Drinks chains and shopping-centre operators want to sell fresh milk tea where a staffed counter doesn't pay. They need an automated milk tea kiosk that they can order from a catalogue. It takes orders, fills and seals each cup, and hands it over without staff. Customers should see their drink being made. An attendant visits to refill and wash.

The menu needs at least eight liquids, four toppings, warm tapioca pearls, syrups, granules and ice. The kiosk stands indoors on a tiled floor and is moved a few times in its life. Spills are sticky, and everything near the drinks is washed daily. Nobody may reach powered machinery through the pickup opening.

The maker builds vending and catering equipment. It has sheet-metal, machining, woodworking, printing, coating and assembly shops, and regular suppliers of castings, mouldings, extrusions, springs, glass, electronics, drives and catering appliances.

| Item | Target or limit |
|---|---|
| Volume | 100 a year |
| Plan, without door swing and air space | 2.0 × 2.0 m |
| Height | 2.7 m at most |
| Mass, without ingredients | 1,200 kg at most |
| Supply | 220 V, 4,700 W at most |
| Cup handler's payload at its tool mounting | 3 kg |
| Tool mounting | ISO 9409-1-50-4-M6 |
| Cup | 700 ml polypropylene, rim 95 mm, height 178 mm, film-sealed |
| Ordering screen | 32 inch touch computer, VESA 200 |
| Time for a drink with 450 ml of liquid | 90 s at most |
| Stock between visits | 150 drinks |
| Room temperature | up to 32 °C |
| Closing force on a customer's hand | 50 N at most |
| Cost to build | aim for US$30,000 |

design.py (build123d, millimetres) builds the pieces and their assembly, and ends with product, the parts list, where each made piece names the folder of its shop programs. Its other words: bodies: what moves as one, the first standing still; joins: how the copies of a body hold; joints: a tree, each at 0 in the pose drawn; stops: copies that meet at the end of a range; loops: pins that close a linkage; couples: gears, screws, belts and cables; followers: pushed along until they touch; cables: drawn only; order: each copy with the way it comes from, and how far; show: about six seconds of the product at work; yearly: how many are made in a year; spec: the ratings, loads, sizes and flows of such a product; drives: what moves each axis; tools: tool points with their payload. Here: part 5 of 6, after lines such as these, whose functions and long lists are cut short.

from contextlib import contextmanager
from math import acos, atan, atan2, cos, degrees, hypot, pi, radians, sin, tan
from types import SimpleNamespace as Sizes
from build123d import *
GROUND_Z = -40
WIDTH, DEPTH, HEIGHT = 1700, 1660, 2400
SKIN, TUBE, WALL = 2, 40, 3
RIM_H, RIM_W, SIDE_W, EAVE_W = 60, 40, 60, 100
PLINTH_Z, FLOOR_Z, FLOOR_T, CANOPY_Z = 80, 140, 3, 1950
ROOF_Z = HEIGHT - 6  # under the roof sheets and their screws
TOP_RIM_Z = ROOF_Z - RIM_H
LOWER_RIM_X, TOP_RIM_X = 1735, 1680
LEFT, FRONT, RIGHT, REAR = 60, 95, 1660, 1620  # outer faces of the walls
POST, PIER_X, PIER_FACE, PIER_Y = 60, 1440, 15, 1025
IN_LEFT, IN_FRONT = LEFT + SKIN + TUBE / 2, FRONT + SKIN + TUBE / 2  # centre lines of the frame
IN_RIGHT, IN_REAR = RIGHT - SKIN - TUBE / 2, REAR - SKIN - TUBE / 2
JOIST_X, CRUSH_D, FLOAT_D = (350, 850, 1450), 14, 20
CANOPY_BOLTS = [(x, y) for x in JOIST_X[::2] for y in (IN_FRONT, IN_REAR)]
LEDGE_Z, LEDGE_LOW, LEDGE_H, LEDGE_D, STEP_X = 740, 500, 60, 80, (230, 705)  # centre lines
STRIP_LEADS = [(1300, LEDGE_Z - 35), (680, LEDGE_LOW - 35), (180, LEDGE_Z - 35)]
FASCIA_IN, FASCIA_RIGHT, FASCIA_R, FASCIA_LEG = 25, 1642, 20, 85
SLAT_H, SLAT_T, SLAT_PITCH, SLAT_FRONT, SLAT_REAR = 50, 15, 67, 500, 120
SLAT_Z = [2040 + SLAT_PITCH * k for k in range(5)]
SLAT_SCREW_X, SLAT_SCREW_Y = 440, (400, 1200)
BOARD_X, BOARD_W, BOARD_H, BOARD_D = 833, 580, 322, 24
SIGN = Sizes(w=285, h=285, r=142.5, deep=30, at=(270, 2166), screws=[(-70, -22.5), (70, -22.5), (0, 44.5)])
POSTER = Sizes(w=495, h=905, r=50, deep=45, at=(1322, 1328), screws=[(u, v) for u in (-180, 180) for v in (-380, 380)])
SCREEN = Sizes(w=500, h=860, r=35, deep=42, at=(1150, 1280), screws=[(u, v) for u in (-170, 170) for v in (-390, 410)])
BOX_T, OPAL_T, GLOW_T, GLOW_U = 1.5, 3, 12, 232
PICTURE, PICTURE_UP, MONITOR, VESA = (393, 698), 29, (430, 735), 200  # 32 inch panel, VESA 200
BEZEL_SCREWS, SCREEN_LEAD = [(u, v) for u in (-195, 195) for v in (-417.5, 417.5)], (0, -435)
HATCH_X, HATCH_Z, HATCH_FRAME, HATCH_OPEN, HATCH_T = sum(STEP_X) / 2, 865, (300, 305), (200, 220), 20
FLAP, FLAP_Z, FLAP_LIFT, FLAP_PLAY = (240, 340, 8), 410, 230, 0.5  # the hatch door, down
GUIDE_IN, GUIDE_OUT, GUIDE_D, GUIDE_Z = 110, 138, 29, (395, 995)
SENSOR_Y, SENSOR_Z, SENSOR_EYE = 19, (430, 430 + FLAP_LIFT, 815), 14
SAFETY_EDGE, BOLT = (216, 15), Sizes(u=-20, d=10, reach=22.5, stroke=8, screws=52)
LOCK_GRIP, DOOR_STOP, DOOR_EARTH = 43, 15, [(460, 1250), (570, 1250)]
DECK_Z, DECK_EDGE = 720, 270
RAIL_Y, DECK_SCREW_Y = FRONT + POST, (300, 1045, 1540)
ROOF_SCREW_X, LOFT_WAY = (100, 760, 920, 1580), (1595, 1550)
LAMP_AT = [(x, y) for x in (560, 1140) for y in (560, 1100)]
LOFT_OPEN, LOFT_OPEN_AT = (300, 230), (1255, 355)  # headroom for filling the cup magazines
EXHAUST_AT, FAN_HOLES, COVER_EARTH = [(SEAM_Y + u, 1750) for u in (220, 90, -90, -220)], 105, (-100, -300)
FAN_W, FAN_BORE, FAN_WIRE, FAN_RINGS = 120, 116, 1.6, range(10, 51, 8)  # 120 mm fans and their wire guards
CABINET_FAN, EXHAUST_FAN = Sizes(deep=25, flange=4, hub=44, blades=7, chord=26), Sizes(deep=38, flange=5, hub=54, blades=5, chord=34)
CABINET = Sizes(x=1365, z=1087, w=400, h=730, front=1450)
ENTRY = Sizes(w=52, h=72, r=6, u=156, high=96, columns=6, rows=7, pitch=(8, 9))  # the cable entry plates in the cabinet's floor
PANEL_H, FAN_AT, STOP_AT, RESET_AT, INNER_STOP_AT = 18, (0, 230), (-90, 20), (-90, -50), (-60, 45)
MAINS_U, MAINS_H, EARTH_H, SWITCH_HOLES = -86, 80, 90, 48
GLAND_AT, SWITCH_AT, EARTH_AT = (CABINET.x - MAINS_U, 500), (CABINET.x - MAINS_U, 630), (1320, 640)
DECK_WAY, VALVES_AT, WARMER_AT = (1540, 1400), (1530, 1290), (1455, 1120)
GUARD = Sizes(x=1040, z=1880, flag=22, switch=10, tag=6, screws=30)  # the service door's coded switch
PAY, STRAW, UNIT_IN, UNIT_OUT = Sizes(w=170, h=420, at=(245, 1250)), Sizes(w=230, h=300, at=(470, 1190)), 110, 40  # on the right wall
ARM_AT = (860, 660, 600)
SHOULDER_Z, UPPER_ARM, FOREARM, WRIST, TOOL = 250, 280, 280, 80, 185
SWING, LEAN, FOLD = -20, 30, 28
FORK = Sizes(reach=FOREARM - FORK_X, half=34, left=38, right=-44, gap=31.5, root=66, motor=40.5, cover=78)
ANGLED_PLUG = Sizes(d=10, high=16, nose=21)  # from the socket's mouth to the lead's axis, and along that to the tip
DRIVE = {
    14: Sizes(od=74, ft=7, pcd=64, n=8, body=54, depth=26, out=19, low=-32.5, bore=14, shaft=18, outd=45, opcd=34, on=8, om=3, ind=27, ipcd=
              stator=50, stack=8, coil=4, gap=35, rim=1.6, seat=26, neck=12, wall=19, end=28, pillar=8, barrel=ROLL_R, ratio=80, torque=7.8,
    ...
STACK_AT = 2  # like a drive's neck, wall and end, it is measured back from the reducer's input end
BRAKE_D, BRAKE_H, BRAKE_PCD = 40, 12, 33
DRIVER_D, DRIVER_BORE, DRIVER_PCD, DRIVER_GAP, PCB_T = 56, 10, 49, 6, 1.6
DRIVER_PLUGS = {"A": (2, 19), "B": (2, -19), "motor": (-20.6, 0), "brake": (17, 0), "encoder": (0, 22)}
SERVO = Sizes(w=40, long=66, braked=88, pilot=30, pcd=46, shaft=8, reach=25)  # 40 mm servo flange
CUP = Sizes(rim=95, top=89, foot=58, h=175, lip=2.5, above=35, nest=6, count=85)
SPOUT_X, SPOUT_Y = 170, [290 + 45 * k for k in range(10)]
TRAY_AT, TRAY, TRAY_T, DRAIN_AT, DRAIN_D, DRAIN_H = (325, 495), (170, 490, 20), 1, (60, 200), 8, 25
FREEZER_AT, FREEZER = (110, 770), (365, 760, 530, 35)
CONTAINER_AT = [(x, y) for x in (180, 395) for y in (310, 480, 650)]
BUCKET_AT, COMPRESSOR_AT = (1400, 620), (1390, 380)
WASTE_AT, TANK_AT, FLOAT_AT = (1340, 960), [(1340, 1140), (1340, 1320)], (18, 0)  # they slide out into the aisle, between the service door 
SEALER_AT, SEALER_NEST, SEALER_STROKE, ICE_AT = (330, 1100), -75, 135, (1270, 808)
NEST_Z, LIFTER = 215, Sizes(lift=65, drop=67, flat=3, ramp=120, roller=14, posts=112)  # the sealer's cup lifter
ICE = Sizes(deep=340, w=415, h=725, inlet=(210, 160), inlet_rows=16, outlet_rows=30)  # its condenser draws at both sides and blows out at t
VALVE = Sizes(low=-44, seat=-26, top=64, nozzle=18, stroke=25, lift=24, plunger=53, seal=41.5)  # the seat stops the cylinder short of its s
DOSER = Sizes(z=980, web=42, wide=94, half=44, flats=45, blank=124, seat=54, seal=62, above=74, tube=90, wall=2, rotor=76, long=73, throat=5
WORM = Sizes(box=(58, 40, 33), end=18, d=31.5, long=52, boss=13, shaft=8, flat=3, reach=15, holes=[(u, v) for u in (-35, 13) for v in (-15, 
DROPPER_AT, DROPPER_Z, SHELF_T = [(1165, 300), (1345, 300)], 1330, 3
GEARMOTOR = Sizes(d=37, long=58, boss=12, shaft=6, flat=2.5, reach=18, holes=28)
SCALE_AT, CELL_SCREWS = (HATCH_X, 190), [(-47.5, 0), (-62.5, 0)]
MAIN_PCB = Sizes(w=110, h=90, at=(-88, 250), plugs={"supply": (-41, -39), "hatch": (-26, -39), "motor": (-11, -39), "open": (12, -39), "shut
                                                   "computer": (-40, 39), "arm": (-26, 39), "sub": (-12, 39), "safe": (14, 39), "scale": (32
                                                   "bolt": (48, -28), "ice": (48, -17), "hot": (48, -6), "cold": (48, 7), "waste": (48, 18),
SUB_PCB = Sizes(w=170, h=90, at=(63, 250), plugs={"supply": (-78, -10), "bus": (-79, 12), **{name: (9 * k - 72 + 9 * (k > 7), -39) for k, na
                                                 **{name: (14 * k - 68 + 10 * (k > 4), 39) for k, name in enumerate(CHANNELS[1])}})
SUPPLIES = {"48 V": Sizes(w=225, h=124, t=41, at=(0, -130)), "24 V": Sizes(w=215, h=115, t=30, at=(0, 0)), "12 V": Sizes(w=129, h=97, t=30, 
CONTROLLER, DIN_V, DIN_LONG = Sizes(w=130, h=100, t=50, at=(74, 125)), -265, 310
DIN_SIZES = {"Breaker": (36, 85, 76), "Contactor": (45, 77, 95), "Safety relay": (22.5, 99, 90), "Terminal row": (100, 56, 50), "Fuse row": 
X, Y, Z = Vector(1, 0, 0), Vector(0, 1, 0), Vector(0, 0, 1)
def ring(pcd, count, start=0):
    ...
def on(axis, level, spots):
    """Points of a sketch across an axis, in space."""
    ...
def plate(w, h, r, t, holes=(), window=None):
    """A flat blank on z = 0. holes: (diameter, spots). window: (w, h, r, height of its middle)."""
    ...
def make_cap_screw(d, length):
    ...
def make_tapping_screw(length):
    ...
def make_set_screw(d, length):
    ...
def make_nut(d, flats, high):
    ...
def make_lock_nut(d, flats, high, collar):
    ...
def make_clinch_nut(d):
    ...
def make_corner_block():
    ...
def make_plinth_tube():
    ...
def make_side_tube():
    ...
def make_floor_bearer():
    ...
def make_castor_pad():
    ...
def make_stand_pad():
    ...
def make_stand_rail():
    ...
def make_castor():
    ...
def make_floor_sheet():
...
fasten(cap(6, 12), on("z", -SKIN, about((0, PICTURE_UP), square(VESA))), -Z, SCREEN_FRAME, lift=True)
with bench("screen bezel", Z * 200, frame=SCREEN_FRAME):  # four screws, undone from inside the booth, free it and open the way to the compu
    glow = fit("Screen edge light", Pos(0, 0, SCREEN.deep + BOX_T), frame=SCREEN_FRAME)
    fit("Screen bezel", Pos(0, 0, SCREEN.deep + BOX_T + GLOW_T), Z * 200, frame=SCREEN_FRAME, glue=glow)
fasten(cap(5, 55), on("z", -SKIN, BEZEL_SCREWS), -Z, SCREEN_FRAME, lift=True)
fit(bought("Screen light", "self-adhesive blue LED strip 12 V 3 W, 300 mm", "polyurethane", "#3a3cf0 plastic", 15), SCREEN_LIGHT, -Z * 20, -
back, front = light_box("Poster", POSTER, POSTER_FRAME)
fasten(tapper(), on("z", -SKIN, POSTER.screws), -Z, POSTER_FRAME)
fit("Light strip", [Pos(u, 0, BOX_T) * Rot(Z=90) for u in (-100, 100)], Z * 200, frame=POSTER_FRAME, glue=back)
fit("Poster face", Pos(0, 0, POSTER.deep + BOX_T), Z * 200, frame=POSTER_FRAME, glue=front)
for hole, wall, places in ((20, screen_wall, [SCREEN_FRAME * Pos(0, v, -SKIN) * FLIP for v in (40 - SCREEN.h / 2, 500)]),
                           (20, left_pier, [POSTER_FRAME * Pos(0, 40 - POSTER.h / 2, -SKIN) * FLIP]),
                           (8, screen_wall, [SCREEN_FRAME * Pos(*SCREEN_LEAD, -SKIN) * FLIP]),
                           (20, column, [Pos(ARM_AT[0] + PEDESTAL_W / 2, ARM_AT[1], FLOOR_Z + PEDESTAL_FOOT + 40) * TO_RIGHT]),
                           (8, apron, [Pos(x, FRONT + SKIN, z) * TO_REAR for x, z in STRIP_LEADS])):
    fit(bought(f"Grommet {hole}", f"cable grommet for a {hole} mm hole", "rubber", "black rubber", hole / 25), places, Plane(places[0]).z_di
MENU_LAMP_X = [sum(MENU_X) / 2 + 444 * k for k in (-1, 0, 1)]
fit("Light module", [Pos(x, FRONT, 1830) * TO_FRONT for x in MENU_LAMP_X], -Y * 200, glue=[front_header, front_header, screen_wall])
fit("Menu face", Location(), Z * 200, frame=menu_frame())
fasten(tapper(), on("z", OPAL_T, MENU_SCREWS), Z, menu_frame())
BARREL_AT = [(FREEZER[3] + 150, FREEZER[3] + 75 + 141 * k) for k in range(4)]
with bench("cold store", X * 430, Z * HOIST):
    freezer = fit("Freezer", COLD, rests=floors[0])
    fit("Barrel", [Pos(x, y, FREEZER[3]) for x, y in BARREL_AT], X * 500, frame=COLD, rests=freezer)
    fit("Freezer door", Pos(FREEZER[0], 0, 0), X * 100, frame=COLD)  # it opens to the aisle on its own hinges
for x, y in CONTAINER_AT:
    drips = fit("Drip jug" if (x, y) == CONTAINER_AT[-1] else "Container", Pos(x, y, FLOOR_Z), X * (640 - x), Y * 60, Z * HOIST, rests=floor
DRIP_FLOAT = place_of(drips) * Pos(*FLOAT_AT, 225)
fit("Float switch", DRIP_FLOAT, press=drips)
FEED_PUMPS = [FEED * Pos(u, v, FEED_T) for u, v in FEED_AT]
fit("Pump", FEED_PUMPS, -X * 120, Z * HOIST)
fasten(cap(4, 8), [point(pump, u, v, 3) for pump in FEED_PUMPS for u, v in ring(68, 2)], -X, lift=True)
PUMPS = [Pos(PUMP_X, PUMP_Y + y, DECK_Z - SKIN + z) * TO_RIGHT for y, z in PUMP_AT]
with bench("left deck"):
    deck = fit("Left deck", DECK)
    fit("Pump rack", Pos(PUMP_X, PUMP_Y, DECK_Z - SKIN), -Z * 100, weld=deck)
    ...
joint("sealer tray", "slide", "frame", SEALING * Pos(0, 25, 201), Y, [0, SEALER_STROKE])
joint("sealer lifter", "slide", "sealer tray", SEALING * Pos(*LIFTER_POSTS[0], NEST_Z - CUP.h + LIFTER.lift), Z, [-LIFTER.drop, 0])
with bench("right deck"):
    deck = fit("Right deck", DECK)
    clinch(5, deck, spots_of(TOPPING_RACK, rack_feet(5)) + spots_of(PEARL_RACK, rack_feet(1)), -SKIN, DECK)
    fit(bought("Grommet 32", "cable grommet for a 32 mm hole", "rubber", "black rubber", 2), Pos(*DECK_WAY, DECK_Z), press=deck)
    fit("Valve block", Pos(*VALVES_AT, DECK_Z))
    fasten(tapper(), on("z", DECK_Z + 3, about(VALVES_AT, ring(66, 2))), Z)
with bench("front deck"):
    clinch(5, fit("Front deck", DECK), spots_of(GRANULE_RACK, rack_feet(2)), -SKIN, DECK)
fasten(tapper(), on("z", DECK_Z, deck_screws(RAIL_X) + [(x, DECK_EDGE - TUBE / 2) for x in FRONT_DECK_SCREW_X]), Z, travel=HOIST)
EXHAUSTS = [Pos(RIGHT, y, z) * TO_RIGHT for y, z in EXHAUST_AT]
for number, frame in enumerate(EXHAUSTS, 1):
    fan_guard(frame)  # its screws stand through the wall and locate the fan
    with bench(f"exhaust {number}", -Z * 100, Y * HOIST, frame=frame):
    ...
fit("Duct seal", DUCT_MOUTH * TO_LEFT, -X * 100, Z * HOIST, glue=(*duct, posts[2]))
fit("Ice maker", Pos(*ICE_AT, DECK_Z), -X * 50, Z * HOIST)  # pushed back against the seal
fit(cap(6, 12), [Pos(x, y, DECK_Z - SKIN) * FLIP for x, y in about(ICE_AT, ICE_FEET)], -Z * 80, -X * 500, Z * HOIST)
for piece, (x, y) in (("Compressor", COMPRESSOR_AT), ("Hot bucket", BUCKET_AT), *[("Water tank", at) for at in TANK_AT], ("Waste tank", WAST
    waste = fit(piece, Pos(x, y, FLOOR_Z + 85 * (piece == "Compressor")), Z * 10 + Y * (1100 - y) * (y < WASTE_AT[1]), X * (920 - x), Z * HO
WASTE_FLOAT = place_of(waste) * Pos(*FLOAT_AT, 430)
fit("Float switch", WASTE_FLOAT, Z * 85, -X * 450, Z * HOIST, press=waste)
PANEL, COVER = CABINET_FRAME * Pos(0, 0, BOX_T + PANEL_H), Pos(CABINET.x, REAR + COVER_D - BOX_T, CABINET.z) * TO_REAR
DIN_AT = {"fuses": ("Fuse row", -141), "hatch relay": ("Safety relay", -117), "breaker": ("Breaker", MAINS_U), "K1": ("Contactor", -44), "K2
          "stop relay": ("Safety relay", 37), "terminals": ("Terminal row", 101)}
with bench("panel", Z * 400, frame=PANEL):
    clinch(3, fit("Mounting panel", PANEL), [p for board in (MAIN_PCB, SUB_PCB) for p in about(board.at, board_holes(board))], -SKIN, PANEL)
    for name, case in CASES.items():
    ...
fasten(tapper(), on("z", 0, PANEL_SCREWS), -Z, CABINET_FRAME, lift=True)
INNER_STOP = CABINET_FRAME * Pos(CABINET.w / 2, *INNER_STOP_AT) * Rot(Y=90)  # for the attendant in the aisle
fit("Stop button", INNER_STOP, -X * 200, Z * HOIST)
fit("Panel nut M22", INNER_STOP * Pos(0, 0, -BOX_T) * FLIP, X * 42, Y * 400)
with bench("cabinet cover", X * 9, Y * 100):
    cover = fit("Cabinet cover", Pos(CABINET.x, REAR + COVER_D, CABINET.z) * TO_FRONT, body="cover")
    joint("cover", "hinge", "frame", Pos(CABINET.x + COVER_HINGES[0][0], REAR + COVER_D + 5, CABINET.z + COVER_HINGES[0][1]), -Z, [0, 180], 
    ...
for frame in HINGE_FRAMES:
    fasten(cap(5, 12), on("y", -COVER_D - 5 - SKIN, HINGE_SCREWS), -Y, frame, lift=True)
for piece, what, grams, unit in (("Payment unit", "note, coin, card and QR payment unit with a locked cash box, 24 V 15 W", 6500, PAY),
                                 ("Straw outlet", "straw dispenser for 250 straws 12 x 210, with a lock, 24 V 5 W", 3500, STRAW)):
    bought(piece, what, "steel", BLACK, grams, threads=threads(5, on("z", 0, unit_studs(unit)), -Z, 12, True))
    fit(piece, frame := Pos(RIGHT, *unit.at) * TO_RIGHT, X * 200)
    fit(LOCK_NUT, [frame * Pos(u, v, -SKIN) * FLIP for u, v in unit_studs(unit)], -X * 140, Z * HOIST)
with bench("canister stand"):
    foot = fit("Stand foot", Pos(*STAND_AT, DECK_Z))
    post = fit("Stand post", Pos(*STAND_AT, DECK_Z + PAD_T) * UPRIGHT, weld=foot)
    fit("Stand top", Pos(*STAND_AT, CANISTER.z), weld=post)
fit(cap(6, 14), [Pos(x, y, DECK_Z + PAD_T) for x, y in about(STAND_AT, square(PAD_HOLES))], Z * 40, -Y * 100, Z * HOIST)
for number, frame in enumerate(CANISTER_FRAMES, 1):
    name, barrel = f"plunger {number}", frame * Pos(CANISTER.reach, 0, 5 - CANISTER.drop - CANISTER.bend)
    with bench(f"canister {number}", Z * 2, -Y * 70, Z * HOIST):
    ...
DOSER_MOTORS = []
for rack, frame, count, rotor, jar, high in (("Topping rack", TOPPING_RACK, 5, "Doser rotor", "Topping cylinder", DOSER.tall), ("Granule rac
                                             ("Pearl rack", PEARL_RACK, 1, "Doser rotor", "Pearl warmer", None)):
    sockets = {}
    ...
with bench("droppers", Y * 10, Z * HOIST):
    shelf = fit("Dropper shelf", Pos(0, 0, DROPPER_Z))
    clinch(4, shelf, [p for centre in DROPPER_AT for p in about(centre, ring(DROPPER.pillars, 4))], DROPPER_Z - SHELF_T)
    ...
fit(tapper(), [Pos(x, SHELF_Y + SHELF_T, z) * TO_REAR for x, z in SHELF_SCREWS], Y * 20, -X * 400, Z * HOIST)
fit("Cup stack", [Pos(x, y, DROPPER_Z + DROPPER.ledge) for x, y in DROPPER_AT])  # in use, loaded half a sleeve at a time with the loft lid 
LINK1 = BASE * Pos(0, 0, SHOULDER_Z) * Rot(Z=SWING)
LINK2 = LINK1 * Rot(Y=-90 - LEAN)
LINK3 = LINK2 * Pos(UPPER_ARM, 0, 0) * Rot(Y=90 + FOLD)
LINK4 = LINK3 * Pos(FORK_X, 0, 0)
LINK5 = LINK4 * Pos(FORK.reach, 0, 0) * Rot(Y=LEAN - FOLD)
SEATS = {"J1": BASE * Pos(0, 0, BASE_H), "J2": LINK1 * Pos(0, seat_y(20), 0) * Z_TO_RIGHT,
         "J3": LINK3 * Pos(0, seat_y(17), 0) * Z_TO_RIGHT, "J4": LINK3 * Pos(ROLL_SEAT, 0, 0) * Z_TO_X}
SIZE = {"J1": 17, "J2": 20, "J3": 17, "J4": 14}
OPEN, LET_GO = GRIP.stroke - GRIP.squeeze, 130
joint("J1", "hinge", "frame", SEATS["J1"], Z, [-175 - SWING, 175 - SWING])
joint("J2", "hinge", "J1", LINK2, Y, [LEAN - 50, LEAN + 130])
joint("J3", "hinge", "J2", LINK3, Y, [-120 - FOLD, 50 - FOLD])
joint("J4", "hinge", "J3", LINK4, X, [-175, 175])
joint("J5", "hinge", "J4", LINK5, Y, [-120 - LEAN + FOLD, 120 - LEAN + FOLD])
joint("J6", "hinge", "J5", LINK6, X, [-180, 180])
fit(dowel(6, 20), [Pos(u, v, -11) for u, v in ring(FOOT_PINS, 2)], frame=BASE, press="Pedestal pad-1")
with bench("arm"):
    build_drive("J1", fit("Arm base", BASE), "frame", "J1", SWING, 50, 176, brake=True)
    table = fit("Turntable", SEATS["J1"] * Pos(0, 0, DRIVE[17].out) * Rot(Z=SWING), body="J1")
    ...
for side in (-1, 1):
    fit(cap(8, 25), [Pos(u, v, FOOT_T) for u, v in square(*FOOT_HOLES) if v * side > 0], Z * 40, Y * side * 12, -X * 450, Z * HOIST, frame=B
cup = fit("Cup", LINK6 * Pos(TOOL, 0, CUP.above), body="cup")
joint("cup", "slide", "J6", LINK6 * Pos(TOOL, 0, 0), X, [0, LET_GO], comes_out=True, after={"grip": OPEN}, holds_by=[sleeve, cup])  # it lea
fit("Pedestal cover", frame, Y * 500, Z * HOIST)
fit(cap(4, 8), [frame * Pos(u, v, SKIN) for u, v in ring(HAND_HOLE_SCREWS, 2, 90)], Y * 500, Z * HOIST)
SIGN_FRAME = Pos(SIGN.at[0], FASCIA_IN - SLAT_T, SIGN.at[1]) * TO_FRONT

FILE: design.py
with bench("canopy", Z * 600):
    lower = rim("Lower rim tube", LOWER_RIM_X, CANOPY_Z, "Eave tube", EAVE_W)
    joists = fit("Ceiling joist", [Pos(x, RIM_W, CANOPY_Z + SKIN + TUBE / 2) * ALONG_Y for x in JOIST_X], weld=tuple(lower[:2]))
    fit("Canopy sleeve", [Pos(x, y, CANOPY_Z + SKIN) for x, y in CANOPY_BOLTS], weld=[joists[JOIST_X.index(x)] for x, _ in CANOPY_BOLTS])
    fit("Left ceiling", Pos(0, 0, CANOPY_Z), -Z * 100, weld=tuple(joists[:2]))
    loft_floor = fit("Right ceiling", Pos(0, 0, CANOPY_Z), -Z * 100, weld=tuple(joists[1:]))
    fascias = [fit("Front fascia", Location(), weld=lower[0]), fit("Rear fascia", Pos(FASCIA_IN + FASCIA_RIGHT, DEPTH, 0) * Rot(Z=180), weld=lower[1])]
    fascias += fit("Side fascia", [Pos(x, 0, 0) for x in (FASCIA_IN, FASCIA_RIGHT - SKIN)], weld=[(side, *fascias) for side in lower[2:]])
    fit("Centre board", Pos(BOARD_X, FASCIA_IN - BOARD_D, (CANOPY_Z + RIM_H + TOP_RIM_Z) / 2) * TO_REAR, -Y * 100, weld=fascias[0])
    upper = rim("Top rim tube", TOP_RIM_X, TOP_RIM_Z)
    JOINS += [[tube, fascia, "weld"] for tube, fascia in zip(upper, fascias)]
    fit("Roof joist", Pos(TOP_RIM_X / 2, RIM_W, ROOF_Z - TUBE / 2) * ALONG_Y, weld=tuple(upper[:2]))
    for side in (Pos(FASCIA_IN, FASCIA_IN, 0), Pos(FASCIA_RIGHT, FASCIA_IN, SLAT_Z[0] + SLAT_Z[-1]) * Rot(Y=180)):
        fit("Slat", [Pos(0, 0, z) for z in SLAT_Z], -X * 700, frame=side)
        fasten(cap(4, 10), [(SLAT_SCREW_X, SKIN, z) for z in SLAT_Z], Y, side)
        fasten(cap(4, 10), [(SKIN, y, z) for y in SLAT_SCREW_Y for z in SLAT_Z], X, side)
    back, front = light_box("Sign", SIGN, SIGN_FRAME)
    fasten(tapper(25), on("z", -SLAT_T - SKIN, SIGN.screws), -Z, SIGN_FRAME)
    fit("Light module", Pos(0, 10, BOX_T), Z * 100, frame=SIGN_FRAME, glue=back)
    fit("Grommet 8", Pos(0, 50 - SIGN.h / 2, BOX_T), Z * 10, Y * 50, Z * 100, frame=SIGN_FRAME, press=back)
    fit("Sign face", Pos(0, 0, SIGN.deep + BOX_T), Z * 100, frame=SIGN_FRAME, glue=front)
    fit("Grommet 20", Pos(*LOFT_WAY, CANOPY_Z + SKIN), press=loft_floor)
    fit("Grommet 8", SIGN_FRAME * Pos(0, 50 - SIGN.h / 2, -SLAT_T - SKIN) * FLIP, Y * 100, Z * 600, press=fascias[0])
    fit("Loft lid", Pos(*LOFT_OPEN_AT, CANOPY_Z + SKIN), rests=loft_floor)
    fit("Downlight", [Pos(x, y, CANOPY_Z) for x, y in LAMP_AT], -Z * 100)
    fasten(tapper(), on("z", CANOPY_Z - 4, [p for lamp in LAMP_AT for p in about(lamp, ring(86, 2))]), -Z)
fasten(bought("Canopy washer", "large washer 9 x 28 x 3, DIN 440", "steel", "zinc steel", 13), on("z", CANOPY_Z + SKIN + TUBE, CANOPY_BOLTS), Z, travel=600)
fasten(cap(8, 100), on("z", CANOPY_Z + SKIN + TUBE + 3, CANOPY_BOLTS), Z, travel=600)
for turn in (0, 180):
    fit("Roof sheet", Pos(TOP_RIM_X / 2, DEPTH / 2, ROOF_Z) * Rot(Z=turn), Z * 100)
fasten(tapper(), [(x, y, ROOF_Z + SKIN) for x in ROOF_SCREW_X for y in (RIM_W / 2, DEPTH - RIM_W / 2)], Z)


# ---- Cables and tubes
# The ties that hold them to the frame and relieve their ends, and the clips on the barbs, are left out
POWER, SIGNAL, EARTH, SILICONE, AIR = "black rubber", "grey plastic", "green plastic", "white plastic", "blue plastic"


def via(frame, *points, body="frame"):
    return [(body, (frame * Pos(p)).position) for p in points]


def cable(d, finish, *points):
    """A run of straights from point to point, with each corner bent to 4 d where there is room."""
    stops = [p if isinstance(p[0], str) else ("frame", Vector(p)) for p in points]
    stops = stops[:1] + [b for a, b in zip(stops, stops[1:]) if (b[1] - a[1]).length > 0.1]
    legs = [b[1] - a[1] for a, b in zip(stops, stops[1:])]
    bends = [0, *[4 * d * tan(radians(min(a.get_angle(b), 150)) / 2) for a, b in zip(legs, legs[1:])], 0]
    shares = [min(1, leg.length / max(a + b, 0.1)) for leg, a, b in zip(legs, bends, bends[1:])]
    bends = [bend * min(shares[max(k - 1, 0):k + 1]) for k, bend in enumerate(bends)]
    through = []
    for k, leg in enumerate(legs):
        way = leg.normalized()
        for (body, p), step in ((stops[k], bends[k]), (stops[k + 1], -bends[k + 1])):
            if not through or (p + way * step - Vector(through[-1][1])).length > 0.5:
                through.append([body, [round(v, 2) for v in p + way * step], [round(v, 4) for v in way]])
    CABLES.append({"d": d, "finish": finish, "through": through})


def plug(board, name, pin=0):
    return board.at[0] + board.plugs[name][0] + 2.5 * pin, board.at[1] + board.plugs[name][1], 8 + PCB_T


def terminal(case, k):
    return case.at[0] + case.w / 2 - 7, case.at[1] + 9 * k, 18


def clamp(name, u, v=1):
    piece, middle = DIN_AT[name]
    return middle + u, DIN_V + 15 * v, DIN_SIZES[piece][2]


def link(d, a, b, high=85, finish=POWER):
    """A lead from one terminal of the panel to another."""
    high = max(high, a[2] + 5 * d, b[2] + 5 * d)
    cable(d, finish, *via(PANEL, a, (*a[:2], high), (*b[:2], high), b))


PIERCED = {-1: [], 1: []}  # diameter and place of each cable in the two entry plates


def leave(d, start, side, y):
    """From a terminal down the next free lane at the aisle (1) or the wall (-1), and forward under the deck to y. Gives the points and the last x and z."""
    row, column = divmod(len(PIERCED[side]), ENTRY.columns)
    u, high, z = side * (ENTRY.u - ENTRY.pitch[0] * (column - (ENTRY.columns - 1) / 2)), ENTRY.high + ENTRY.pitch[1] * (row - (ENTRY.rows - 1) / 2), 668 - 11 * row
    PIERCED[side].append((d, u, high))
    over = max(high, start[2] + 24, 112 * (start[1] < DIN_V))
    return [*via(PANEL, start, (*start[:2], over), (u, start[1], over), (u, 35 - CABINET.h / 2, high), (u, z - CABINET.z, high)),
            (CABINET.x - u, y, z)], CABINET.x - u, z


def to_cover(d, finish, start, *tail):
    """In a slack loop that hangs beside the hinges."""
    v = tail[0][1]
    low = v - 50
    cable(d, finish, *via(PANEL, start, (*start[:2], 120), (-120, v + 70, 120), (-175, v + 70, 140), (-175, low, 140)),
          *via(COVER, (-140, low, -28), (-140, v, -28), *tail, body="cover"))


def overhead(d, finish, start, k, *tail):
    """Up the right wall and along the rear head rail."""
    head, _, z = leave(d, start, -1, y := 1420 + 9 * k)
    top, back = 1925, REAR - 110 + 9 * k
    cable(d, finish, *head, (IN_RIGHT, y, z), (IN_RIGHT, y, 1840), (IN_RIGHT - 70, back, top), (tail[0][0], back, top), *tail)


def forward(d, finish, start, y, *tail):
    """Along the aisle to the front, then across to below its load."""
    head, _, z = leave(d, start, 1, y)
    cable(d, finish, *head, (tail[0][0], y, z), *tail)


def sideways(d, finish, start, *tail):
    head, _, z = leave(d, start, -1, tail[0][1])
    cable(d, finish, *head, (*tail[0][:2], z), *tail)


# Mains
MAINS_X, MAINS_Y, _ = point(PANEL, MAINS_U, 0, MAINS_H)
cable(11, POWER, (GLAND_AT[0], REAR + 250, GROUND_Z + 6), (GLAND_AT[0], REAR + 90, GROUND_Z + 6), *via(GLAND, (0, 0, 90)), (MAINS_X, MAINS_Y, GLAND_AT[1]), (MAINS_X, MAINS_Y, SWITCH_AT[1] - 35))
cable(11, POWER, (MAINS_X, MAINS_Y, SWITCH_AT[1] + 35), *via(PANEL, (MAINS_U, -330, MAINS_H), (MAINS_U, DIN_V - 32, DIN_SIZES["Breaker"][2] - 20)))
link(7, clamp("breaker", 0), clamp("terminals", -44), 135)
link(5, clamp("terminals", -34), clamp("stop relay", 8), 120)
link(5, clamp("stop relay", 8, -1), clamp("hatch relay", -7, -1), 120)  # the sealer's supply passes both relays
for k, case in enumerate(SUPPLIES.values()):
    link(5, clamp("terminals", -8 * k), terminal(case, -3), 75 + 8 * k)
u = CABINET.x - EARTH_AT[0]
cable(4, EARTH, *via(PANEL, clamp("terminals", -10, -1), (91, DIN_V - 15, EARTH_H), (u, DIN_V - 70, EARTH_H), (u, EARTH_AT[1] - CABINET.z, EARTH_H)), (EARTH_AT[0], REAR - SKIN - 16, EARTH_AT[1]))
to_cover(4, EARTH, clamp("terminals", 20), (*COVER_EARTH, -36), (*COVER_EARTH, BOX_T - 18))
(a, z), (b, _) = DOOR_EARTH
cable(4, EARTH, (a, REAR - 18, z), (a, REAR - 60, z), (a, REAR - 60, z - 130), *via(Location(), (b, REAR - 60, z - 130), (b, REAR - 60, z), (b, REAR - 18, z), body="door"))
outlets = [clamp("terminals", u, -1) for u in (-46, -38, -30, -22, 0)]
sideways(7, POWER, outlets[0], (IN_RIGHT, ICE_AT[1] + 120, 800), (ICE_AT[0] + ICE.deep, ICE_AT[1] + 120, 800))
sideways(7, POWER, outlets[1], (IN_RIGHT, BUCKET_AT[1], FLOOR_Z + 25), (BUCKET_AT[0] + 132, BUCKET_AT[1], FLOOR_Z + 25))
sideways(7, POWER, clamp("stop relay", 3, -1), *[(COMPRESSOR_AT[0] + u, COMPRESSOR_AT[1], FLOOR_Z + 205) for u in (200, 100)])
sideways(7, POWER, outlets[2], *[(x, WARMER_AT[1], DOSER.z + DOSER.seat + 120) for x in (IN_RIGHT, WARMER_AT[0] + 100)])
overhead(7, POWER, outlets[3], 5, (440, IN_REAR, 1850), (440, IN_REAR, 600), (440, FREEZER_AT[1] + FREEZER[1], 600))  # it stays above the intake
overhead(7, POWER, clamp("hatch relay", 6, -1), 4, (420, IN_REAR, 1850), (420, IN_REAR, 780), (420, SEALER_AT[1] + 300, 780))
SCREEN_WAY, SCREEN_FOOT = SCREEN.at[1] - SCREEN.h / 2 + 40, SCREEN.at[1] + PICTURE_UP - MONITOR[1] / 2


def to_computer(u, v):
    x = SCREEN.at[0] + u
    return (x, IN_FRONT + 10, SCREEN_WAY + v), (x, FRONT - 30, SCREEN_WAY + v), (x, FRONT - 30, SCREEN_FOOT)


forward(6, POWER, outlets[4], IN_FRONT + 10, *to_computer(0, -5))

# Low voltage and the stop circuit, in the cabinet
V48, V24, V12 = SUPPLIES.values()
FUSE_U = (-8, -3, 3, 8)
ARM_FUSE, CONTROL_FUSE, FRONT_LIGHTS, UPPER_LIGHTS = [clamp("fuses", u, -1) for u in FUSE_U]
for k, (u, source) in enumerate(zip(FUSE_U, (terminal(V48, 3), terminal(V24, 2), terminal(V12, 0), terminal(V12, 2)))):
    link(5, source, clamp("fuses", u), 100 + 6 * k)
for d, u, source, load in ((6, -15, ARM_FUSE, terminal(CONTROLLER, -3)), (5, 0, terminal(V24, 0), plug(SUB_PCB, "supply"))):
    link(d, source, clamp("K1", u), 125)
    link(d, clamp("K1", u, -1), clamp("K2", u, -1))
    link(d, clamp("K2", u), load, 125)
for name, u in (("K1", 6), ("K2", 0)):
    link(4, clamp("hatch relay", u), clamp(name, 15), 118)  # coil and mirror contact
link(3, CONTROL_FUSE, clamp("stop relay", -8, -1))
link(3, CONTROL_FUSE, terminal(CONTROLLER, -1), 110)
link(4, clamp("stop relay", -8), clamp("hatch relay", -6), 122)
link(3, clamp("stop relay", -4), plug(MAIN_PCB, "motor"))
link(3, clamp("stop relay", 0), plug(MAIN_PCB, "safe"), finish=SIGNAL)
link(3, clamp("stop relay", 4), terminal(CONTROLLER, 2), finish=SIGNAL)
link(3, CONTROL_FUSE, plug(MAIN_PCB, "supply"), 70)

link(3, plug(MAIN_PCB, "sub"), plug(SUB_PCB, "bus"), 40, SIGNAL)
link(3, plug(MAIN_PCB, "arm"), terminal(CONTROLLER, 3), 58, SIGNAL)
to_cover(3, POWER, CONTROL_FUSE, (-100, FAN_AT[1], -23), (-60, FAN_AT[1], -23))
FAN_LEAD = [(0, -FAN_W / 2, -25), (0, -90, -25), (0, -90, -55)]  # down from a fan, then in to pass the post
sideways(3, POWER, CONTROL_FUSE, (IN_RIGHT - 3, EXHAUST_AT[0][0], 1600), point(EXHAUSTS[0], *FAN_LEAD[0]))
for a, b in zip(EXHAUSTS, EXHAUSTS[1:]):  # the fans are in parallel
    cable(3, POWER, *via(a * Pos(-6, 0, 0), *FAN_LEAD), *via(b, *FAN_LEAD[::-1]))
for u, at in ((-6, STOP_AT), (-2, RESET_AT)):
    to_cover(4, SIGNAL, clamp("stop relay", u, 0), (at[0] - 25, at[1], -62), (*at, -62), (*at, BOX_T - 40))
cable(4, SIGNAL, *via(PANEL, start := clamp("stop relay", 2, 0), (*start[:2], 115), (125, INNER_STOP_AT[0], 75)), *via(INNER_STOP, (0, 0, -75), (0, 0, -40)))
overhead(4, SIGNAL, clamp("stop relay", -3, -1), 0, (GUARD.x + 70, REAR - 80, GUARD.z), point(DOOR_SWITCH, -50, 0, 5), point(DOOR_SWITCH, -20, 0, 5))
forward(4, SIGNAL, clamp("hatch relay", 0, -1), 250, point(HATCH_LOCK, -10, 0, -90), point(HATCH_LOCK, -10, 0, -60))

# Main board and computer
forward(4, SIGNAL, plug(MAIN_PCB, "computer"), IN_FRONT + 10, *to_computer(-5, 2))
forward(4, POWER, plug(MAIN_PCB, "hatch"), 250, point(PINION, 0, 0, -GEARMOTOR.long - 30), point(PINION, 0, 0, -GEARMOTOR.long))
forward(3, POWER, plug(MAIN_PCB, "bolt"), 250, point(HATCH_LOCK, 10, 0, -90), point(HATCH_LOCK, 10, 0, -60))
forward(2, SIGNAL, plug(MAIN_PCB, "edge"), 225, point(HATCH, -10, 100, 560), *via(HATCH, (25, 40, FLAP_Z - 40), (25, 14, FLAP_Z - 40)),
        *via(HATCH, (25, 14, FLAP_Z + 10), (25, 14, EDGE_Z - 12), (25, FLAP_PLAY + FLAP[2], EDGE_Z - 4), body="hatch"))  # a hanging loop follows the door
RISER_Y = FRONT + SKIN + GUIDE_D + 9  # between the hatch and the deck
for k, (name, sensor) in enumerate(zip(("open", "shut", "cup"), SENSORS)):
    for core in (-1, 0, 1) if name == "cup" else (-1, 1):
        (x, y, z), lane = point(sensor, 0, SENSOR_EYE + 8, 6.5 + 2 * core), HATCH_X - GUIDE_IN + 10 - 6 * k + 2 * core
        forward(1.5, SIGNAL, plug(MAIN_PCB, name, core), 225, (lane + 40, RISER_Y + 40, 620), (lane, RISER_Y, 620), (lane, RISER_Y, z + 26), (x, RISER_Y - 7, z + 26), (x, y, z + 26), (x, y, z))
x, y = SCALE_AT
forward(3, SIGNAL, plug(MAIN_PCB, "scale"), 225, (x - 85, RISER_Y, 660), (x - 85, RISER_Y, DECK_Z + 8), (x - 85, y, DECK_Z + 8), (x - 67.5, y, DECK_Z + 8))
sideways(4, SIGNAL, plug(MAIN_PCB, "ice"), (IN_RIGHT, ICE_AT[1] + 100, 800), (ICE_AT[0] + ICE.deep, ICE_AT[1] + 100, 800))
sideways(3, SIGNAL, plug(MAIN_PCB, "cold"), (IN_RIGHT, ICE_AT[1] + 140, 800), (ICE_AT[0] + ICE.deep, ICE_AT[1] + 140, 800))
sideways(3, SIGNAL, plug(MAIN_PCB, "hot"), *[(BUCKET_AT[0] + u, BUCKET_AT[1], FLOOR_Z + 370) for u in (180, 140)])
for name, frame in (("drip", DRIP_FLOAT), ("waste", WASTE_FLOAT)):
    x, y, z = point(frame, 0, 0, 6)
    forward(3, SIGNAL, plug(MAIN_PCB, name), *([242, (x + 60, 242, 430)] if name == "drip" else [y]), (x, y, z + 40), (x, y, z))
overhead(4, SIGNAL, plug(MAIN_PCB, "sealer"), 3, (405, IN_REAR, 1850), (405, IN_REAR, 780), (405, SEALER_AT[1] + 300, 780))
(PAY_Y, PAY_Z), (STRAW_Y, STRAW_Z) = [(unit.at[0], unit.at[1] - unit.h / 2) for unit in (PAY, STRAW)]
sideways(4, POWER, CONTROL_FUSE, (IN_RIGHT + 10, PAY_Y + 30, PAY_Z))
cable(4, SIGNAL, (IN_RIGHT + 10, PAY_Y, PAY_Z), (IN_RIGHT + 10, PAY_Y, 610), (IN_RIGHT + 10, RAIL_Y, 610),
      (SCREEN.at[0] + 60, RAIL_Y, 610), (SCREEN.at[0] + 5, IN_FRONT + 10, 610), *to_computer(5, 2))

# Sub board
for k, pump in enumerate(PUMPS):
    x, (_, y, z) = 195 + 4 * k, pump.position
    forward(3, POWER, plug(SUB_PCB, f"pump {k + 1}"), 230 + 3 * (k % 4), (420 + 4 * k, 230 + 3 * (k % 4), 450), (x, 230 + 3 * (k % 4), 450), (x, y, 450), (x, y, z), point(pump, 0, 0, -70))
for k, pump in enumerate(FEED_PUMPS, len(PUMPS) + 1):
    forward(3, POWER, plug(SUB_PCB, f"pump {k}"), pump.position.Y, point(pump, 0, 0, -110), point(pump, 0, 0, -70))
for k, motor in enumerate(DOSER_MOTORS):
    start, (x, y, z) = plug(SUB_PCB, f"doser {k + 1}"), point(motor, WORM.end - WORM.box[0] - WORM.long, 0, -WORM.box[2] / 2)
    if x < PIER_X:
        forward(4, POWER, start, y - 16, (x, y - 16, z - 70), (x, y, z - 30), (x, y, z))
    else:
        sideways(4, POWER, start, (IN_RIGHT - 6, y, z - 30), (x, y, z - 30), (x, y, z))
for k, centre in enumerate(DROPPER_AT):
    x, y = about(centre, CAM_AT)[0]
    forward(4, POWER, plug(SUB_PCB, f"dropper {k + 1}"), IN_FRONT - 8, (x + 48, IN_FRONT - 8, 1240), (x, IN_FRONT + 60, 1240), (x, y, 1240), (x, y, DROPPER_Z - SHELF_T - GEARMOTOR.long))
for k, u in enumerate((-11, 11)):
    head, x, z = leave(3, plug(SUB_PCB, f"valve {k + 1}"), -1, DECK_WAY[1] + 60)
    cable(3, POWER, *head, (DECK_WAY[0] + u, DECK_WAY[1], z), (DECK_WAY[0] + u, DECK_WAY[1], DECK_Z + 40), (VALVES_AT[0] + u, VALVES_AT[1] + 45, DECK_Z + 40))
sideways(3, POWER, plug(SUB_PCB, "straw"), (IN_RIGHT + 10, STRAW_Y, STRAW_Z))

# Lights
forward(3, POWER, FRONT_LIGHTS, IN_FRONT, (1300, IN_FRONT, LEDGE_Z - 35), (1300, FRONT - 10, LEDGE_Z - 33))
forward(3, POWER, FRONT_LIGHTS, RAIL_Y, (680, RAIL_Y, LEDGE_LOW - 35), (680, FRONT - 10, LEDGE_LOW - 33))
(x, z), (u, v) = STRIP_LEADS[2], about(SCREEN.at, [SCREEN_LEAD])[0]
forward(3, POWER, FRONT_LIGHTS, y := 160, (x, y, 650), (x, IN_FRONT, 650), (x, IN_FRONT, z), (x, FRONT - 10, z + 2))  # in front of the deck's legs and the pump rack
cable(3, POWER, point(UNDER_LEDGE[3], -50, 0, 2), (LEFT - 15, FRONT - 15, z + 3), point(UNDER_LEDGE[2], -250, 0, 2))
forward(3, POWER, FRONT_LIGHTS, IN_FRONT - 2, (u, IN_FRONT - 2, v), (u, FRONT - 10, v + 2))
forward(3, POWER, FRONT_LIGHTS, IN_FRONT + 10, *to_computer(0, 6)[:2], *via(SCREEN_FRAME, (GLOW_U, 46 - SCREEN.h / 2, 30), (GLOW_U, -250, 4)))
cable(3, POWER, *via(SCREEN_FRAME, (GLOW_U, 250, 4), (GLOW_U, 405, 20), (-GLOW_U, 405, 20), (-GLOW_U, 250, 4)))
forward(3, POWER, FRONT_LIGHTS, IN_FRONT + 14, (1200, IN_FRONT + 14, 1200), (1212, IN_FRONT + 14, 1240), *[(1000, y, z) for y, z in ((IN_FRONT + 28, 1240), (IN_FRONT + 28, 1400))],
        *via(SCREEN_FRAME, (0, 500, -25), (0, 500, 18)), (MENU_LAMP_X[2], FRONT - 4, 1810))
for a, b in zip(MENU_LAMP_X, MENU_LAMP_X[1:]):
    cable(3, POWER, (a + 50, FRONT - 3, 1830), (b - 50, FRONT - 3, 1830))
overhead(3, POWER, UPPER_LIGHTS, 2, (140, 1480, 1850), (25, POSTER.at[0], 1800), *via(POSTER_FRAME, (0, 40 - POSTER.h / 2, -25), (0, 40 - POSTER.h / 2, 20), (100, -250, 4)))
cable(3, POWER, *via(POSTER_FRAME, (100, 250, 4), (100, 290, 4), (-100, 290, 4), (-100, 250, 4)))
LAMPS, LOFT_Z = [(*LAMP_AT[k], CANOPY_Z + 30) for k in (3, 1, 2, 0)], CANOPY_Z + 65
sideways(3, POWER, UPPER_LIGHTS, (IN_RIGHT, 1480, 1800), (*LOFT_WAY, 1880), (*LOFT_WAY, LOFT_Z + 15), (*LAMPS[0][:2], LOFT_Z), LAMPS[0])
for a, b in zip(LAMPS, LAMPS[1:]):
    cable(3, POWER, (a[0] - 8, *a[1:]), (a[0] - 8, a[1], LOFT_Z), (*b[:2], LOFT_Z), b)
cable(3, POWER, *via(Pos(LAMPS[-1]), (-8, 0, 0), (-8, 0, 40)), *via(SIGN_FRAME, (0, 50 - SIGN.h / 2, -60), (0, 50 - SIGN.h / 2, 20), (0, -10, 5)))

# Arm: a braided loom (four 0.5 mm2 FEP cores, two for each pole, and a CAN pair) runs from driver to driver through the sleeves.
# Its crimped contacts latch into their plugs after threading, at the open end of the joint
BOARDS = {name: seat * Pos(0, 0, driver_level(SIZE[name]) - PCB_T) * FLIP for name, seat in SEATS.items()}
OWNER = {"J1": "frame", "J2": "J1", "J3": "J3", "J4": "J3"}


def socket(name, which):
    """From the mouth of a driver's plug up to the height at which the cable crosses the board."""
    x, y = DRIVER_PLUGS[which]
    return via(BOARDS[name], (x, 1.25 * y, 2), (x, 1.7 * y, 2), (x, 1.7 * y, 14), body=OWNER[name])


def sleeve(name):
    return via(BOARDS[name], (0, 0, 14), body=OWNER[name])


head, x, z = leave(4, terminal(CONTROLLER, 0), 1, ARM_AT[1])
cable(4, POWER, *head, (x, ARM_AT[1], FLOOR_Z + 48), (*ARM_AT[:2], FLOOR_Z + 48), ARM_AT, *socket("J1", "A")[::-1])
cable(4, POWER, *socket("J1", "B"), *sleeve("J1"), *via(LINK1, (0, 0, -49), (0, 16, -46), (0, 32, -35), (0, 61.7, -35), body="J1"), *socket("J2", "A")[::-1])
cable(4, POWER, *socket("J2", "B"), *sleeve("J2"), *via(LINK2, (0, -88, 0), (UPPER_ARM, -88, 0), body="J2"), *sleeve("J3"), *socket("J3", "A")[::-1])
cable(4, POWER, *socket("J3", "B"), *via(LINK3, (31, 58, 0), (31, 21, 0), body="J3"), *socket("J4", "B")[::-1])
SERVO_END, SERVO_SIDE = FORK.right + SERVO.braked, FORK.motor - SERVO.w / 2 - 2.1
cable(4, POWER, *socket("J4", "A"), *sleeve("J4"), *via(LINK4, (SERVO_SIDE, 0, 0), (SERVO_SIDE, SERVO_END - 12, 0), body="J4"))
cable(4, POWER, *via(LINK4, (FORK.motor + 6, SERVO_END + 3, 0), (FORK.reach, SERVO_END + 3, 0), body="J4"), *via(LINK5, (0, SERVO.w / 2 - 5, 0), body="J5"))
cable(3, POWER, *via(TOOL_PLUGS[0], *[(ANGLED_PLUG.nose + x, 0, ANGLED_PLUG.high) for x in (0, 5)], body="J5"),
      *via(LINK5, (57, -14, 29), *[(72 + 4 * k, -u, v) for k, (v, u) in enumerate(ring(116, 8)[1:6])], body="J5"),
      *via(TOOL_PLUGS[1], (0, 0, 42), (0, 0, 26), body="J6"))  # a loose turn round J6
for name, board in BOARDS.items():
    s, r = DRIVE[SIZE[name]], -lead_radius(SIZE[name])
    cable(3, POWER, *via(SEATS[name], (r, 0, s.low - STACK_AT - s.stack - s.coil), (r, 0, s.low - s.end - 2), body=OWNER[name]), *via(board, (-26.6, 0, -5), (-26.6, 0, 1), body=OWNER[name]))
    if s.pillar > BRAKE_H:
        low = BRAKE_H / 2 - s.pillar - DRIVER_GAP - 2 * PCB_T
        cable(1.5, POWER, *via(board, (17.3, 10, low), (28, 16, low), (28, 16, 4), (*DRIVER_PLUGS["brake"], 2), body=OWNER[name]))

# Silicone tubes: each pump draws from its own vessel and feeds its own spout
SLOT_Z, FREEZER_WAY = DECK_Z - SKIN - 32, FLOOR_Z + FREEZER[2] - 110
JUGS = sorted(CONTAINER_AT, key=lambda p: p[::-1])  # the last takes the drips
for k, (pump, spout) in enumerate(zip(PUMPS, SPOUT_Y)):
    (x, y, z), (_, out, _) = point(pump, -14, 38, 16), point(pump, 14, 38, 16)
    cable(9, SILICONE, (x, out, z), (x, out, SLOT_Z), (285, out, SLOT_Z), (235, spout, 645), (SPOUT_X, spout, 645), (SPOUT_X, spout, DECK_Z - 30))
    if k == 0:
        source = [(240, y, 420), (560, y, 420), (560, 300, 590), (1175, 300, 590), (1175, BUCKET_AT[1], 590), (1250, BUCKET_AT[1], 590), (1300, BUCKET_AT[1], 640),
                  (BUCKET_AT[0] - 5, BUCKET_AT[1], 640), (BUCKET_AT[0] - 5, BUCKET_AT[1], FLOOR_Z + 82)]
    elif k < 6:
        source = [(240, y, 470), (*JUGS[k - 1], 420), (*JUGS[k - 1], FLOOR_Z + 3)]
    else:
        way, (u, v) = FREEZER_AT[0] + FREEZER[0] / 2 + 14 * (k - 7.5), about(FREEZER_AT, BARREL_AT)[k - 6]
        source = [(240, y, FREEZER_WAY + 10), (way, FREEZER_AT[1] - 22, FREEZER_WAY), (way, FREEZER_AT[1] + 45, FREEZER_WAY), (u, v, FREEZER_WAY), (u, v, FLOOR_Z + FREEZER[3] + 3)]
    cable(9, SILICONE, (x, y, z), (x, y, SLOT_Z), (240, y, SLOT_Z), *source)
DRAIN = about(TRAY_AT, [DRAIN_AT])[0]
cable(10, SILICONE, (*DRAIN, DECK_Z + TRAY_T - DRAIN_H), (*DRAIN, 470), (*JUGS[-1], 410), (*JUGS[-1], FLOOR_Z + 204))
x, y = ICE_AT[0] + ICE.deep, WASTE_AT[1] + 20
cable(10, SILICONE, (x, y, DECK_Z + 30), (x + 38, y, DECK_Z + 30), (x + 38, y, 640), (*WASTE_AT, 610), (*WASTE_AT, FLOOR_Z + 405))  # melt water
FEEDS = ((605, 880, [(IN_RIGHT + 8, 880, 590), (IN_RIGHT + 8, 880, 860), (ICE_AT[0] + ICE.deep, 880, 860)]),
         (620, BUCKET_AT[1], [(BUCKET_AT[0] + 5, BUCKET_AT[1], 625), (BUCKET_AT[0] + 5, BUCKET_AT[1], FLOOR_Z + 414)]))
for pump, tank, (high, past, tail) in zip(FEED_PUMPS, TANK_AT, FEEDS):
    (x, y, z), (_, out, _) = point(pump, -14, 38, 16), point(pump, 14, 38, 16)
    cable(9, SILICONE, (*tank, FLOOR_Z + 3), (*tank, high + 10), (x - 10, tank[1], high + 10), (x, y, high), (x, y, z))
    cable(9, SILICONE, (x, out, z), (x, out, high + 30), (x, past, high + 30), *tail)

# Air
cable(6, AIR, (COMPRESSOR_AT[0] + 70, COMPRESSOR_AT[1], FLOOR_Z + 290), (COMPRESSOR_AT[0] + 70, COMPRESSOR_AT[1], 600), (DECK_WAY[0], DECK_WAY[1] - 8, 600),
      (DECK_WAY[0], DECK_WAY[1] - 8, DECK_Z + 22), (VALVES_AT[0], VALVES_AT[1] + 25, DECK_Z + 12))

for u, cylinder in zip((-11, 11), PLACES["Air cylinder"]):
    for v, port in ((-30, 10), (-18, 41 + VALVE.stroke)):
        x, y, z = point(cylinder, -55, 0, port)
        cable(4, AIR, (VALVES_AT[0] + u, VALVES_AT[1] + v, DECK_Z + 50), (VALVES_AT[0] + u, VALVES_AT[1] + v, z), (VALVES_AT[0] - 90, y + 14, z), (x, y, z), point(cylinder, -24, 0, port))


def reach(x, y, rim, aim=None, back=0):
    """Joint values that stand the cup upright with its rim at this point. aim: the tool's heading, if not straight out. back: how far the open hand is drawn off the cup."""
    dx, dy = x - ARM_AT[0], y - ARM_AT[1]
    aim = atan2(dy, dx) if aim is None else radians(aim)
    dx, dy, up = dx - (WRIST + TOOL + back) * cos(aim), dy - (WRIST + TOOL + back) * sin(aim), rim - CUP.above - ARM_AT[2] - SHOULDER_Z
    slope, spread, skew = atan2(up, hypot(dx, dy)), acos(hypot(dx, dy, up) / (UPPER_ARM + FOREARM)), aim - atan2(dy, dx)
    rise = slope - spread
    roll = atan(tan(skew) / sin(rise))
    pitch = atan2(sin(skew) * sin(roll) + sin(rise) * cos(skew) * cos(roll), cos(rise) * cos(skew))
    values = {"J1": degrees(atan2(dx, -dy)) - SWING, "J2": 90 + LEAN - degrees(slope + spread), "J3": degrees(2 * spread) - 90 - FOLD,
              "J4": degrees(roll), "J5": degrees(pitch) - LEAN + FOLD, "J6": -degrees(atan(sin(skew) / tan(rise))), "cup": back}
    return {name: round(value, 2) for name, value in values.items()}


def near(x, y, rim, r=365):
    """The same, drawn in to the radius r on the way to this point."""
    share = r / hypot(x - ARM_AT[0], y - ARM_AT[1])
    return reach(ARM_AT[0] + share * (x - ARM_AT[0]), ARM_AT[1] + share * (y - ARM_AT[1]), rim)


def sealing(travel):
    """The tray takes the cup in, and the lifter lets it down into the nest."""
    sunk = min(max(travel - LIFTER.flat - 2, 0) * LIFTER.drop / LIFTER.ramp, LIFTER.lift)
    return {"sealer tray": travel, **reach(NEST[0], NEST[1] + travel, LIFTED - sunk, back=LET_GO)}


def there_and_back(moves):
    return moves[1:] + moves[-2::-1]


CHUTE, TAP, NEST = (ICE_AT[0] + 70, ICE_AT[1]), (303, SPOUT_Y[5]), (SEALER_AT[0], SEALER_AT[1] + SEALER_NEST)
LIFTED, SERVED, DRAWN = DECK_Z + NEST_Z + LIFTER.lift + 1, DECK_Z + 27 + CUP.h, range(0, LET_GO + 1, LET_GO // 5)
PEARLS = [reach(WARMER_AT[0] - short, WARMER_AT[1], 920, aim) for short, aim in ((270, None), (200, 40), (110, 27), (10, 15))]
SHOW = [{"move": move, "seconds": seconds, "steady": seconds < 0.1} for move, seconds in (
    ({"hatch": FLAP_LIFT}, 0.5),
    ({"hatch bolt": BOLT.stroke}, 0.1),
    (near(ARM_AT[0], 0, 1120), 0.3),
    (near(*DROPPER_AT[1], 1120), 0.3),
    ({"dropper 2": 360, **reach(*DROPPER_AT[1], 1135)}, 0.6),
    (near(*DROPPER_AT[1], 1080, 345), 0.4),
    (near(*CHUTE, 1065, 345), 0.3),
    (reach(*CHUTE, 1055), 0.3),
    (near(*CHUTE, 1065, 345), 0.3),
    (near(WARMER_AT[0] - 270, WARMER_AT[1], 1065, 345), 0.3),
    *[(move, 0.15) for move in PEARLS],
    ({"doser 8": 360}, 0.3),
    *[(move, 0.15) for move in PEARLS[-2::-1]],
    (near(WARMER_AT[0] - 270, WARMER_AT[1], 1065, 345), 0.3),
    (near(ARM_AT[0] + 100, ARM_AT[1] - 100, 1065, 345), 0.4),
    (near(*TAP, 1080), 0.6),
    (near(*TAP, 930, 490), 0.3),
    (reach(*TAP, 930), 0.4),
    (near(*TAP, 935, 480), 0.3),
    ({**near(*NEST, 1130, 480), "J4": 25, "J6": -25}, 0.4),
    (reach(*NEST, 1125), 0.4),
    *[(reach(*NEST, rim), 0.15) for rim in (1060, LIFTED)],
    ({"grip": OPEN}, 0.2),
    *[(move, 0.06) for move in there_and_back([reach(*NEST, LIFTED, back=back) for back in DRAWN] + [sealing(travel) for travel in (5, 35, 65, 95, 122, SEALER_STROKE)])],
    ({"grip": 0}, 0.2),
    *[(reach(*NEST, rim), 0.15) for rim in (1060, 1125)],
    (near(*NEST, 1130, 450), 0.3),
    (near(*SCALE_AT, 1100, 450), 0.5),
    (reach(*SCALE_AT, 960), 0.3),
    (reach(*SCALE_AT, SERVED), 0.2),
    ({"grip": OPEN}, 0.2),
    *[(reach(*SCALE_AT, SERVED, back=back), 0.06) for back in DRAWN[1:]],
    ({"hatch bolt": 0}, 0.1),
    ({"hatch": 0}, 0.7),
)]

# All is drawn from the booth's datum; here it goes up onto its castors, so that the floor lies at 0
ON_CASTORS = Pos(0, 0, -GROUND_Z)
for places in PLACES.values():
    places[:] = [ON_CASTORS * place for place in places]
for spot in [one["at"] for one in JOINTS + LOOPS] + [stop[1] for run in CABLES for stop in run["through"]]:
    spot[2] = round(spot[2] - GROUND_Z, 4)


if __name__ == "__main__":
    assembly = Compound(children=[
        *copies("Plinth tube", make_plinth_tube()),  # Plinth tube
        *copies("Side tube", make_side_tube()),  # Side tube
        *copies("Corner block", make_corner_block()),  # Corner block
        *copies("Floor bearer", make_floor_bearer()),  # Floor bearer
        *copies("Castor pad", make_castor_pad()),  # Castor pad
        *copies("Floor sheet", make_floor_sheet()),  # Floor sheet
        *copies("Pedestal foot", make_pedestal_foot()),  # Pedestal foot
        *copies("Pedestal column", make_pedestal_column()),  # Pedestal column
        *copies("Pedestal pad", make_pedestal_pad()),  # Pedestal pad
        *copies("Corner post", make_corner_post()),  # Corner post
        *copies("Post", make_post()),  # Post
        *copies("Window post", make_window_post()),  # Window post
        *copies("Deck leg", make_deck_leg()),  # Deck leg
        *copies("Deck rail", make_deck_rail()),  # Deck rail
        *copies("Cross rail", make_cross_rail()),  # Cross rail
        *copies("Stand rail", make_stand_rail()),  # Stand rail
        *copies("Stand pad", make_stand_pad()),  # Stand pad
        *copies("Feed rack", make_feed_rack()),  # Feed rack
        *copies("Door stop", make_door_stop()),  # Door stop
        *copies("Shelf rail", make_shelf_rail()),  # Shelf rail
        *copies("Window sill", make_window_sill()),  # Window sill
        *copies("Front head rail", make_front_head_rail()),  # Front head rail
        *copies("Rear head rail", make_rear_head_rail()),  # Rear head rail
        *copies("Left head rail", make_left_head_rail()),  # Left head rail
        *copies("Right head rail", make_right_head_rail()),  # Right head rail
        *copies("Switch bracket", make_switch_bracket()),  # Switch bracket
        *copies("Crush sleeve", make_crush_sleeve()),  # Crush sleeve
        *copies("Weld nut M8", make_nut(8, 14, 6.5)),  # Weld nut M8
        *copies("Apron", make_apron()),  # Apron
        *copies("Screen wall", make_screen_wall()),  # Screen wall
        *copies("Front header", make_front_header()),  # Front header
        *copies("Side header", make_side_header()),  # Side header
        *copies("Side panel", make_side_panel()),  # Side panel
        *copies("Side jamb", make_side_jamb()),  # Side jamb
        *copies("Left pier", make_left_pier()),  # Left pier
        *copies("Right pier", make_right_pier()),  # Right pier
        *copies("Rear wall", make_rear_wall()),  # Rear wall
        *copies("Duct half", make_duct_half()),  # Duct half
        *copies("Duct seal", make_duct_seal()),  # Duct seal
        *copies("Cabinet", make_cabinet()),  # Cabinet
        *copies("Menu case", make_menu_case()),  # Menu case
        *copies("Menu end", make_menu_end()),  # Menu end
        *copies("Service door", make_service_door()),  # Service door
        *copies("Switch flag", make_switch_flag()),  # Switch flag
        *copies("Hinge pin half", make_hinge_pin_half()),  # Hinge pin half
        *copies("Hinge socket half", make_hinge_socket_half()),  # Hinge socket half
        *copies("Lock case", make_lock_case(26)),  # Lock case
        *copies("Lock spindle", make_lock_spindle(LOCK_GRIP)),  # Lock spindle
        *copies("Panel nut M22", make_nut(22, 27, 5)),  # Panel nut M22
        *copies("Lock tongue", make_lock_tongue()),  # Lock tongue
        *copies("Cap screw M4x10", make_cap_screw(4, 10)),  # Cap screw M4x10
        *copies("Door switch", make_guard_case(GUARD.switch)),  # Door switch
        *copies("Door tag", make_guard_case(GUARD.tag)),  # Door tag
        *copies("Tapping screw 13", make_tapping_screw(13)),  # Tapping screw 13
        *copies("Mains gland", make_mains_gland()),  # Mains gland
        *copies("Gland nut", make_nut(20, 26, 5)),  # Gland nut
        *copies("Earth stud", make_earth_stud()),  # Earth stud
        *copies("Nut M6", make_nut(6, 10, 5.2)),  # Nut M6
        *copies("Fan", make_fan(CABINET_FAN)),  # Fan
        *copies("Exhaust fan", make_fan(EXHAUST_FAN)),  # Exhaust fan
        *copies("Fan guard", make_fan_guard()),  # Fan guard
        *copies("Cap screw M4x12", make_cap_screw(4, 12)),  # Cap screw M4x12
        *copies("Cap screw M4x16", make_cap_screw(4, 16)),  # Cap screw M4x16
        *copies("Lock nut M4", make_lock_nut(4, 7, 3.2, 5)),  # Lock nut M4
        *copies("Aisle cable entry", make_cable_entry(1)),  # Aisle cable entry
        *copies("Wall cable entry", make_cable_entry(-1)),  # Wall cable entry
        *copies("Main switch", make_main_switch()),  # Main switch
        *copies("Switch handle", make_switch_handle()),  # Switch handle
        *copies("Castor", make_castor()),  # Castor
        *copies("Cap screw M8x16", make_cap_screw(8, 16)),  # Cap screw M8x16
        *copies("Black panel", make_black_panel()),  # Black panel
        *copies("Ledge side", make_ledge_side()),  # Ledge side
        *copies("Ledge left", make_ledge_left()),  # Ledge left
        *copies("Ledge drop", make_ledge_drop()),  # Ledge drop
        *copies("Ledge bottom", make_ledge_bottom()),  # Ledge bottom
        *copies("Ledge right", make_ledge_right()),  # Ledge right
        *copies("Light strip", make_light_strip(500)),  # Light strip
        *copies("Short light strip", make_light_strip(100)),  # Short light strip
        *copies("Front pane", make_front_pane()),  # Front pane
        *copies("Side pane", make_side_pane()),  # Side pane
        *copies("Glazing bead", make_glazing_bead()),  # Glazing bead
        *copies("Sill bead", make_sill_bead()),  # Sill bead
        *copies("Hatch frame", make_hatch_frame()),  # Hatch frame
        *copies("Hatch bezel", make_hatch_bezel()),  # Hatch bezel
        *copies("Hatch door", make_hatch_door()),  # Hatch door
        *copies("Hatch rack", make_hatch_rack()),  # Hatch rack
        *copies("Cap screw M3x16", make_cap_screw(3, 16)),  # Cap screw M3x16
        *copies("Door magnet", plate(10, 10, 5, 5)),  # Door magnet
        *copies("Safety edge", make_safety_edge()),  # Safety edge
        *copies("Left hatch guide", make_left_hatch_guide()),  # Left hatch guide
        *copies("Right hatch guide", make_right_hatch_guide()),  # Right hatch guide
        *copies("Tapping screw 38", make_tapping_screw(38)),  # Tapping screw 38
        *copies("Cap screw M4x40", make_cap_screw(4, 40)),  # Cap screw M4x40
        *copies("End switch", make_sensor()),  # End switch
        *copies("Cup sensor", make_sensor()),  # Cup sensor
        *copies("Hatch bridge", make_hatch_bridge()),  # Hatch bridge
        *copies("Gear motor", make_gear_motor()),  # Gear motor
        *copies("Gear motor shaft", make_gear_motor_shaft()),  # Gear motor shaft
        *copies("Hatch motor", make_gear_motor()),  # Hatch motor
        *copies("Hatch motor shaft", make_gear_motor_shaft()),  # Hatch motor shaft
        *copies("Cap screw M3x8", make_cap_screw(3, 8)),  # Cap screw M3x8
        *copies("Hatch pinion", make_hatch_pinion()),  # Hatch pinion
        *copies("Set screw M4x5", make_set_screw(4, 5)),  # Set screw M4x5
        *copies("Hatch lock", make_hatch_lock()),  # Hatch lock
        *copies("Hatch bolt", make_hatch_bolt()),  # Hatch bolt
        *copies("Screen back", make_screen_back()),  # Screen back
        *copies("Screen band", make_screen_band()),  # Screen band
        *copies("Screen front", make_screen_front()),  # Screen front
        *copies("Touch computer", make_touch_computer()),  # Touch computer
        *copies("Cap screw M6x12", make_cap_screw(6, 12)),  # Cap screw M6x12
        *copies("Screen edge light", make_screen_edge_light()),  # Screen edge light
        *copies("Screen bezel", make_screen_bezel()),  # Screen bezel
        *copies("Cap screw M5x55", make_cap_screw(5, 55)),  # Cap screw M5x55
        *copies("Screen light", make_light_strip(300)),  # Screen light
        *copies("Poster back", make_poster_back()),  # Poster back
        *copies("Poster band", make_poster_band()),  # Poster band
        *copies("Poster front", make_poster_front()),  # Poster front
        *copies("Poster face", make_poster_face()),  # Poster face
        *copies("Grommet 20", make_grommet(20)),  # Grommet 20
        *copies("Grommet 8", make_grommet(8)),  # Grommet 8
        *copies("Light module", make_light_module()),  # Light module
        *copies("Menu face", make_menu_face()),  # Menu face
        *copies("Freezer", make_freezer()),  # Freezer

        *copies("Barrel", make_barrel()),  # Barrel
        *copies("Freezer door", make_freezer_door()),  # Freezer door
        *copies("Container", make_container()),  # Container
        *copies("Hot bucket", make_hot_bucket()),  # Hot bucket
        *copies("Compressor", make_compressor()),  # Compressor
        *copies("Water tank", make_water_tank()),  # Water tank
        *copies("Waste tank", make_water_tank(waste=True)),  # Waste tank
        *copies("Drip jug", make_drip_jug()),  # Drip jug
        *copies("Float switch", make_float_switch()),  # Float switch
        *copies("Pump", make_pump()),  # Pump
        *copies("Cap screw M4x8", make_cap_screw(4, 8)),  # Cap screw M4x8
        *copies("Left deck", make_left_deck()),  # Left deck
        *copies("Pump rack", make_pump_rack()),  # Pump rack
        *copies("Clinch nut M4", make_clinch_nut(4)),  # Clinch nut M4
        *copies("Load cell", make_load_cell()),  # Load cell
        *copies("Cap screw M5x12", make_cap_screw(5, 12)),  # Cap screw M5x12
        *copies("Set screw M4x8", make_set_screw(4, 8)),  # Set screw M4x8
        *copies("Pickup platter", make_pickup_platter()),  # Pickup platter
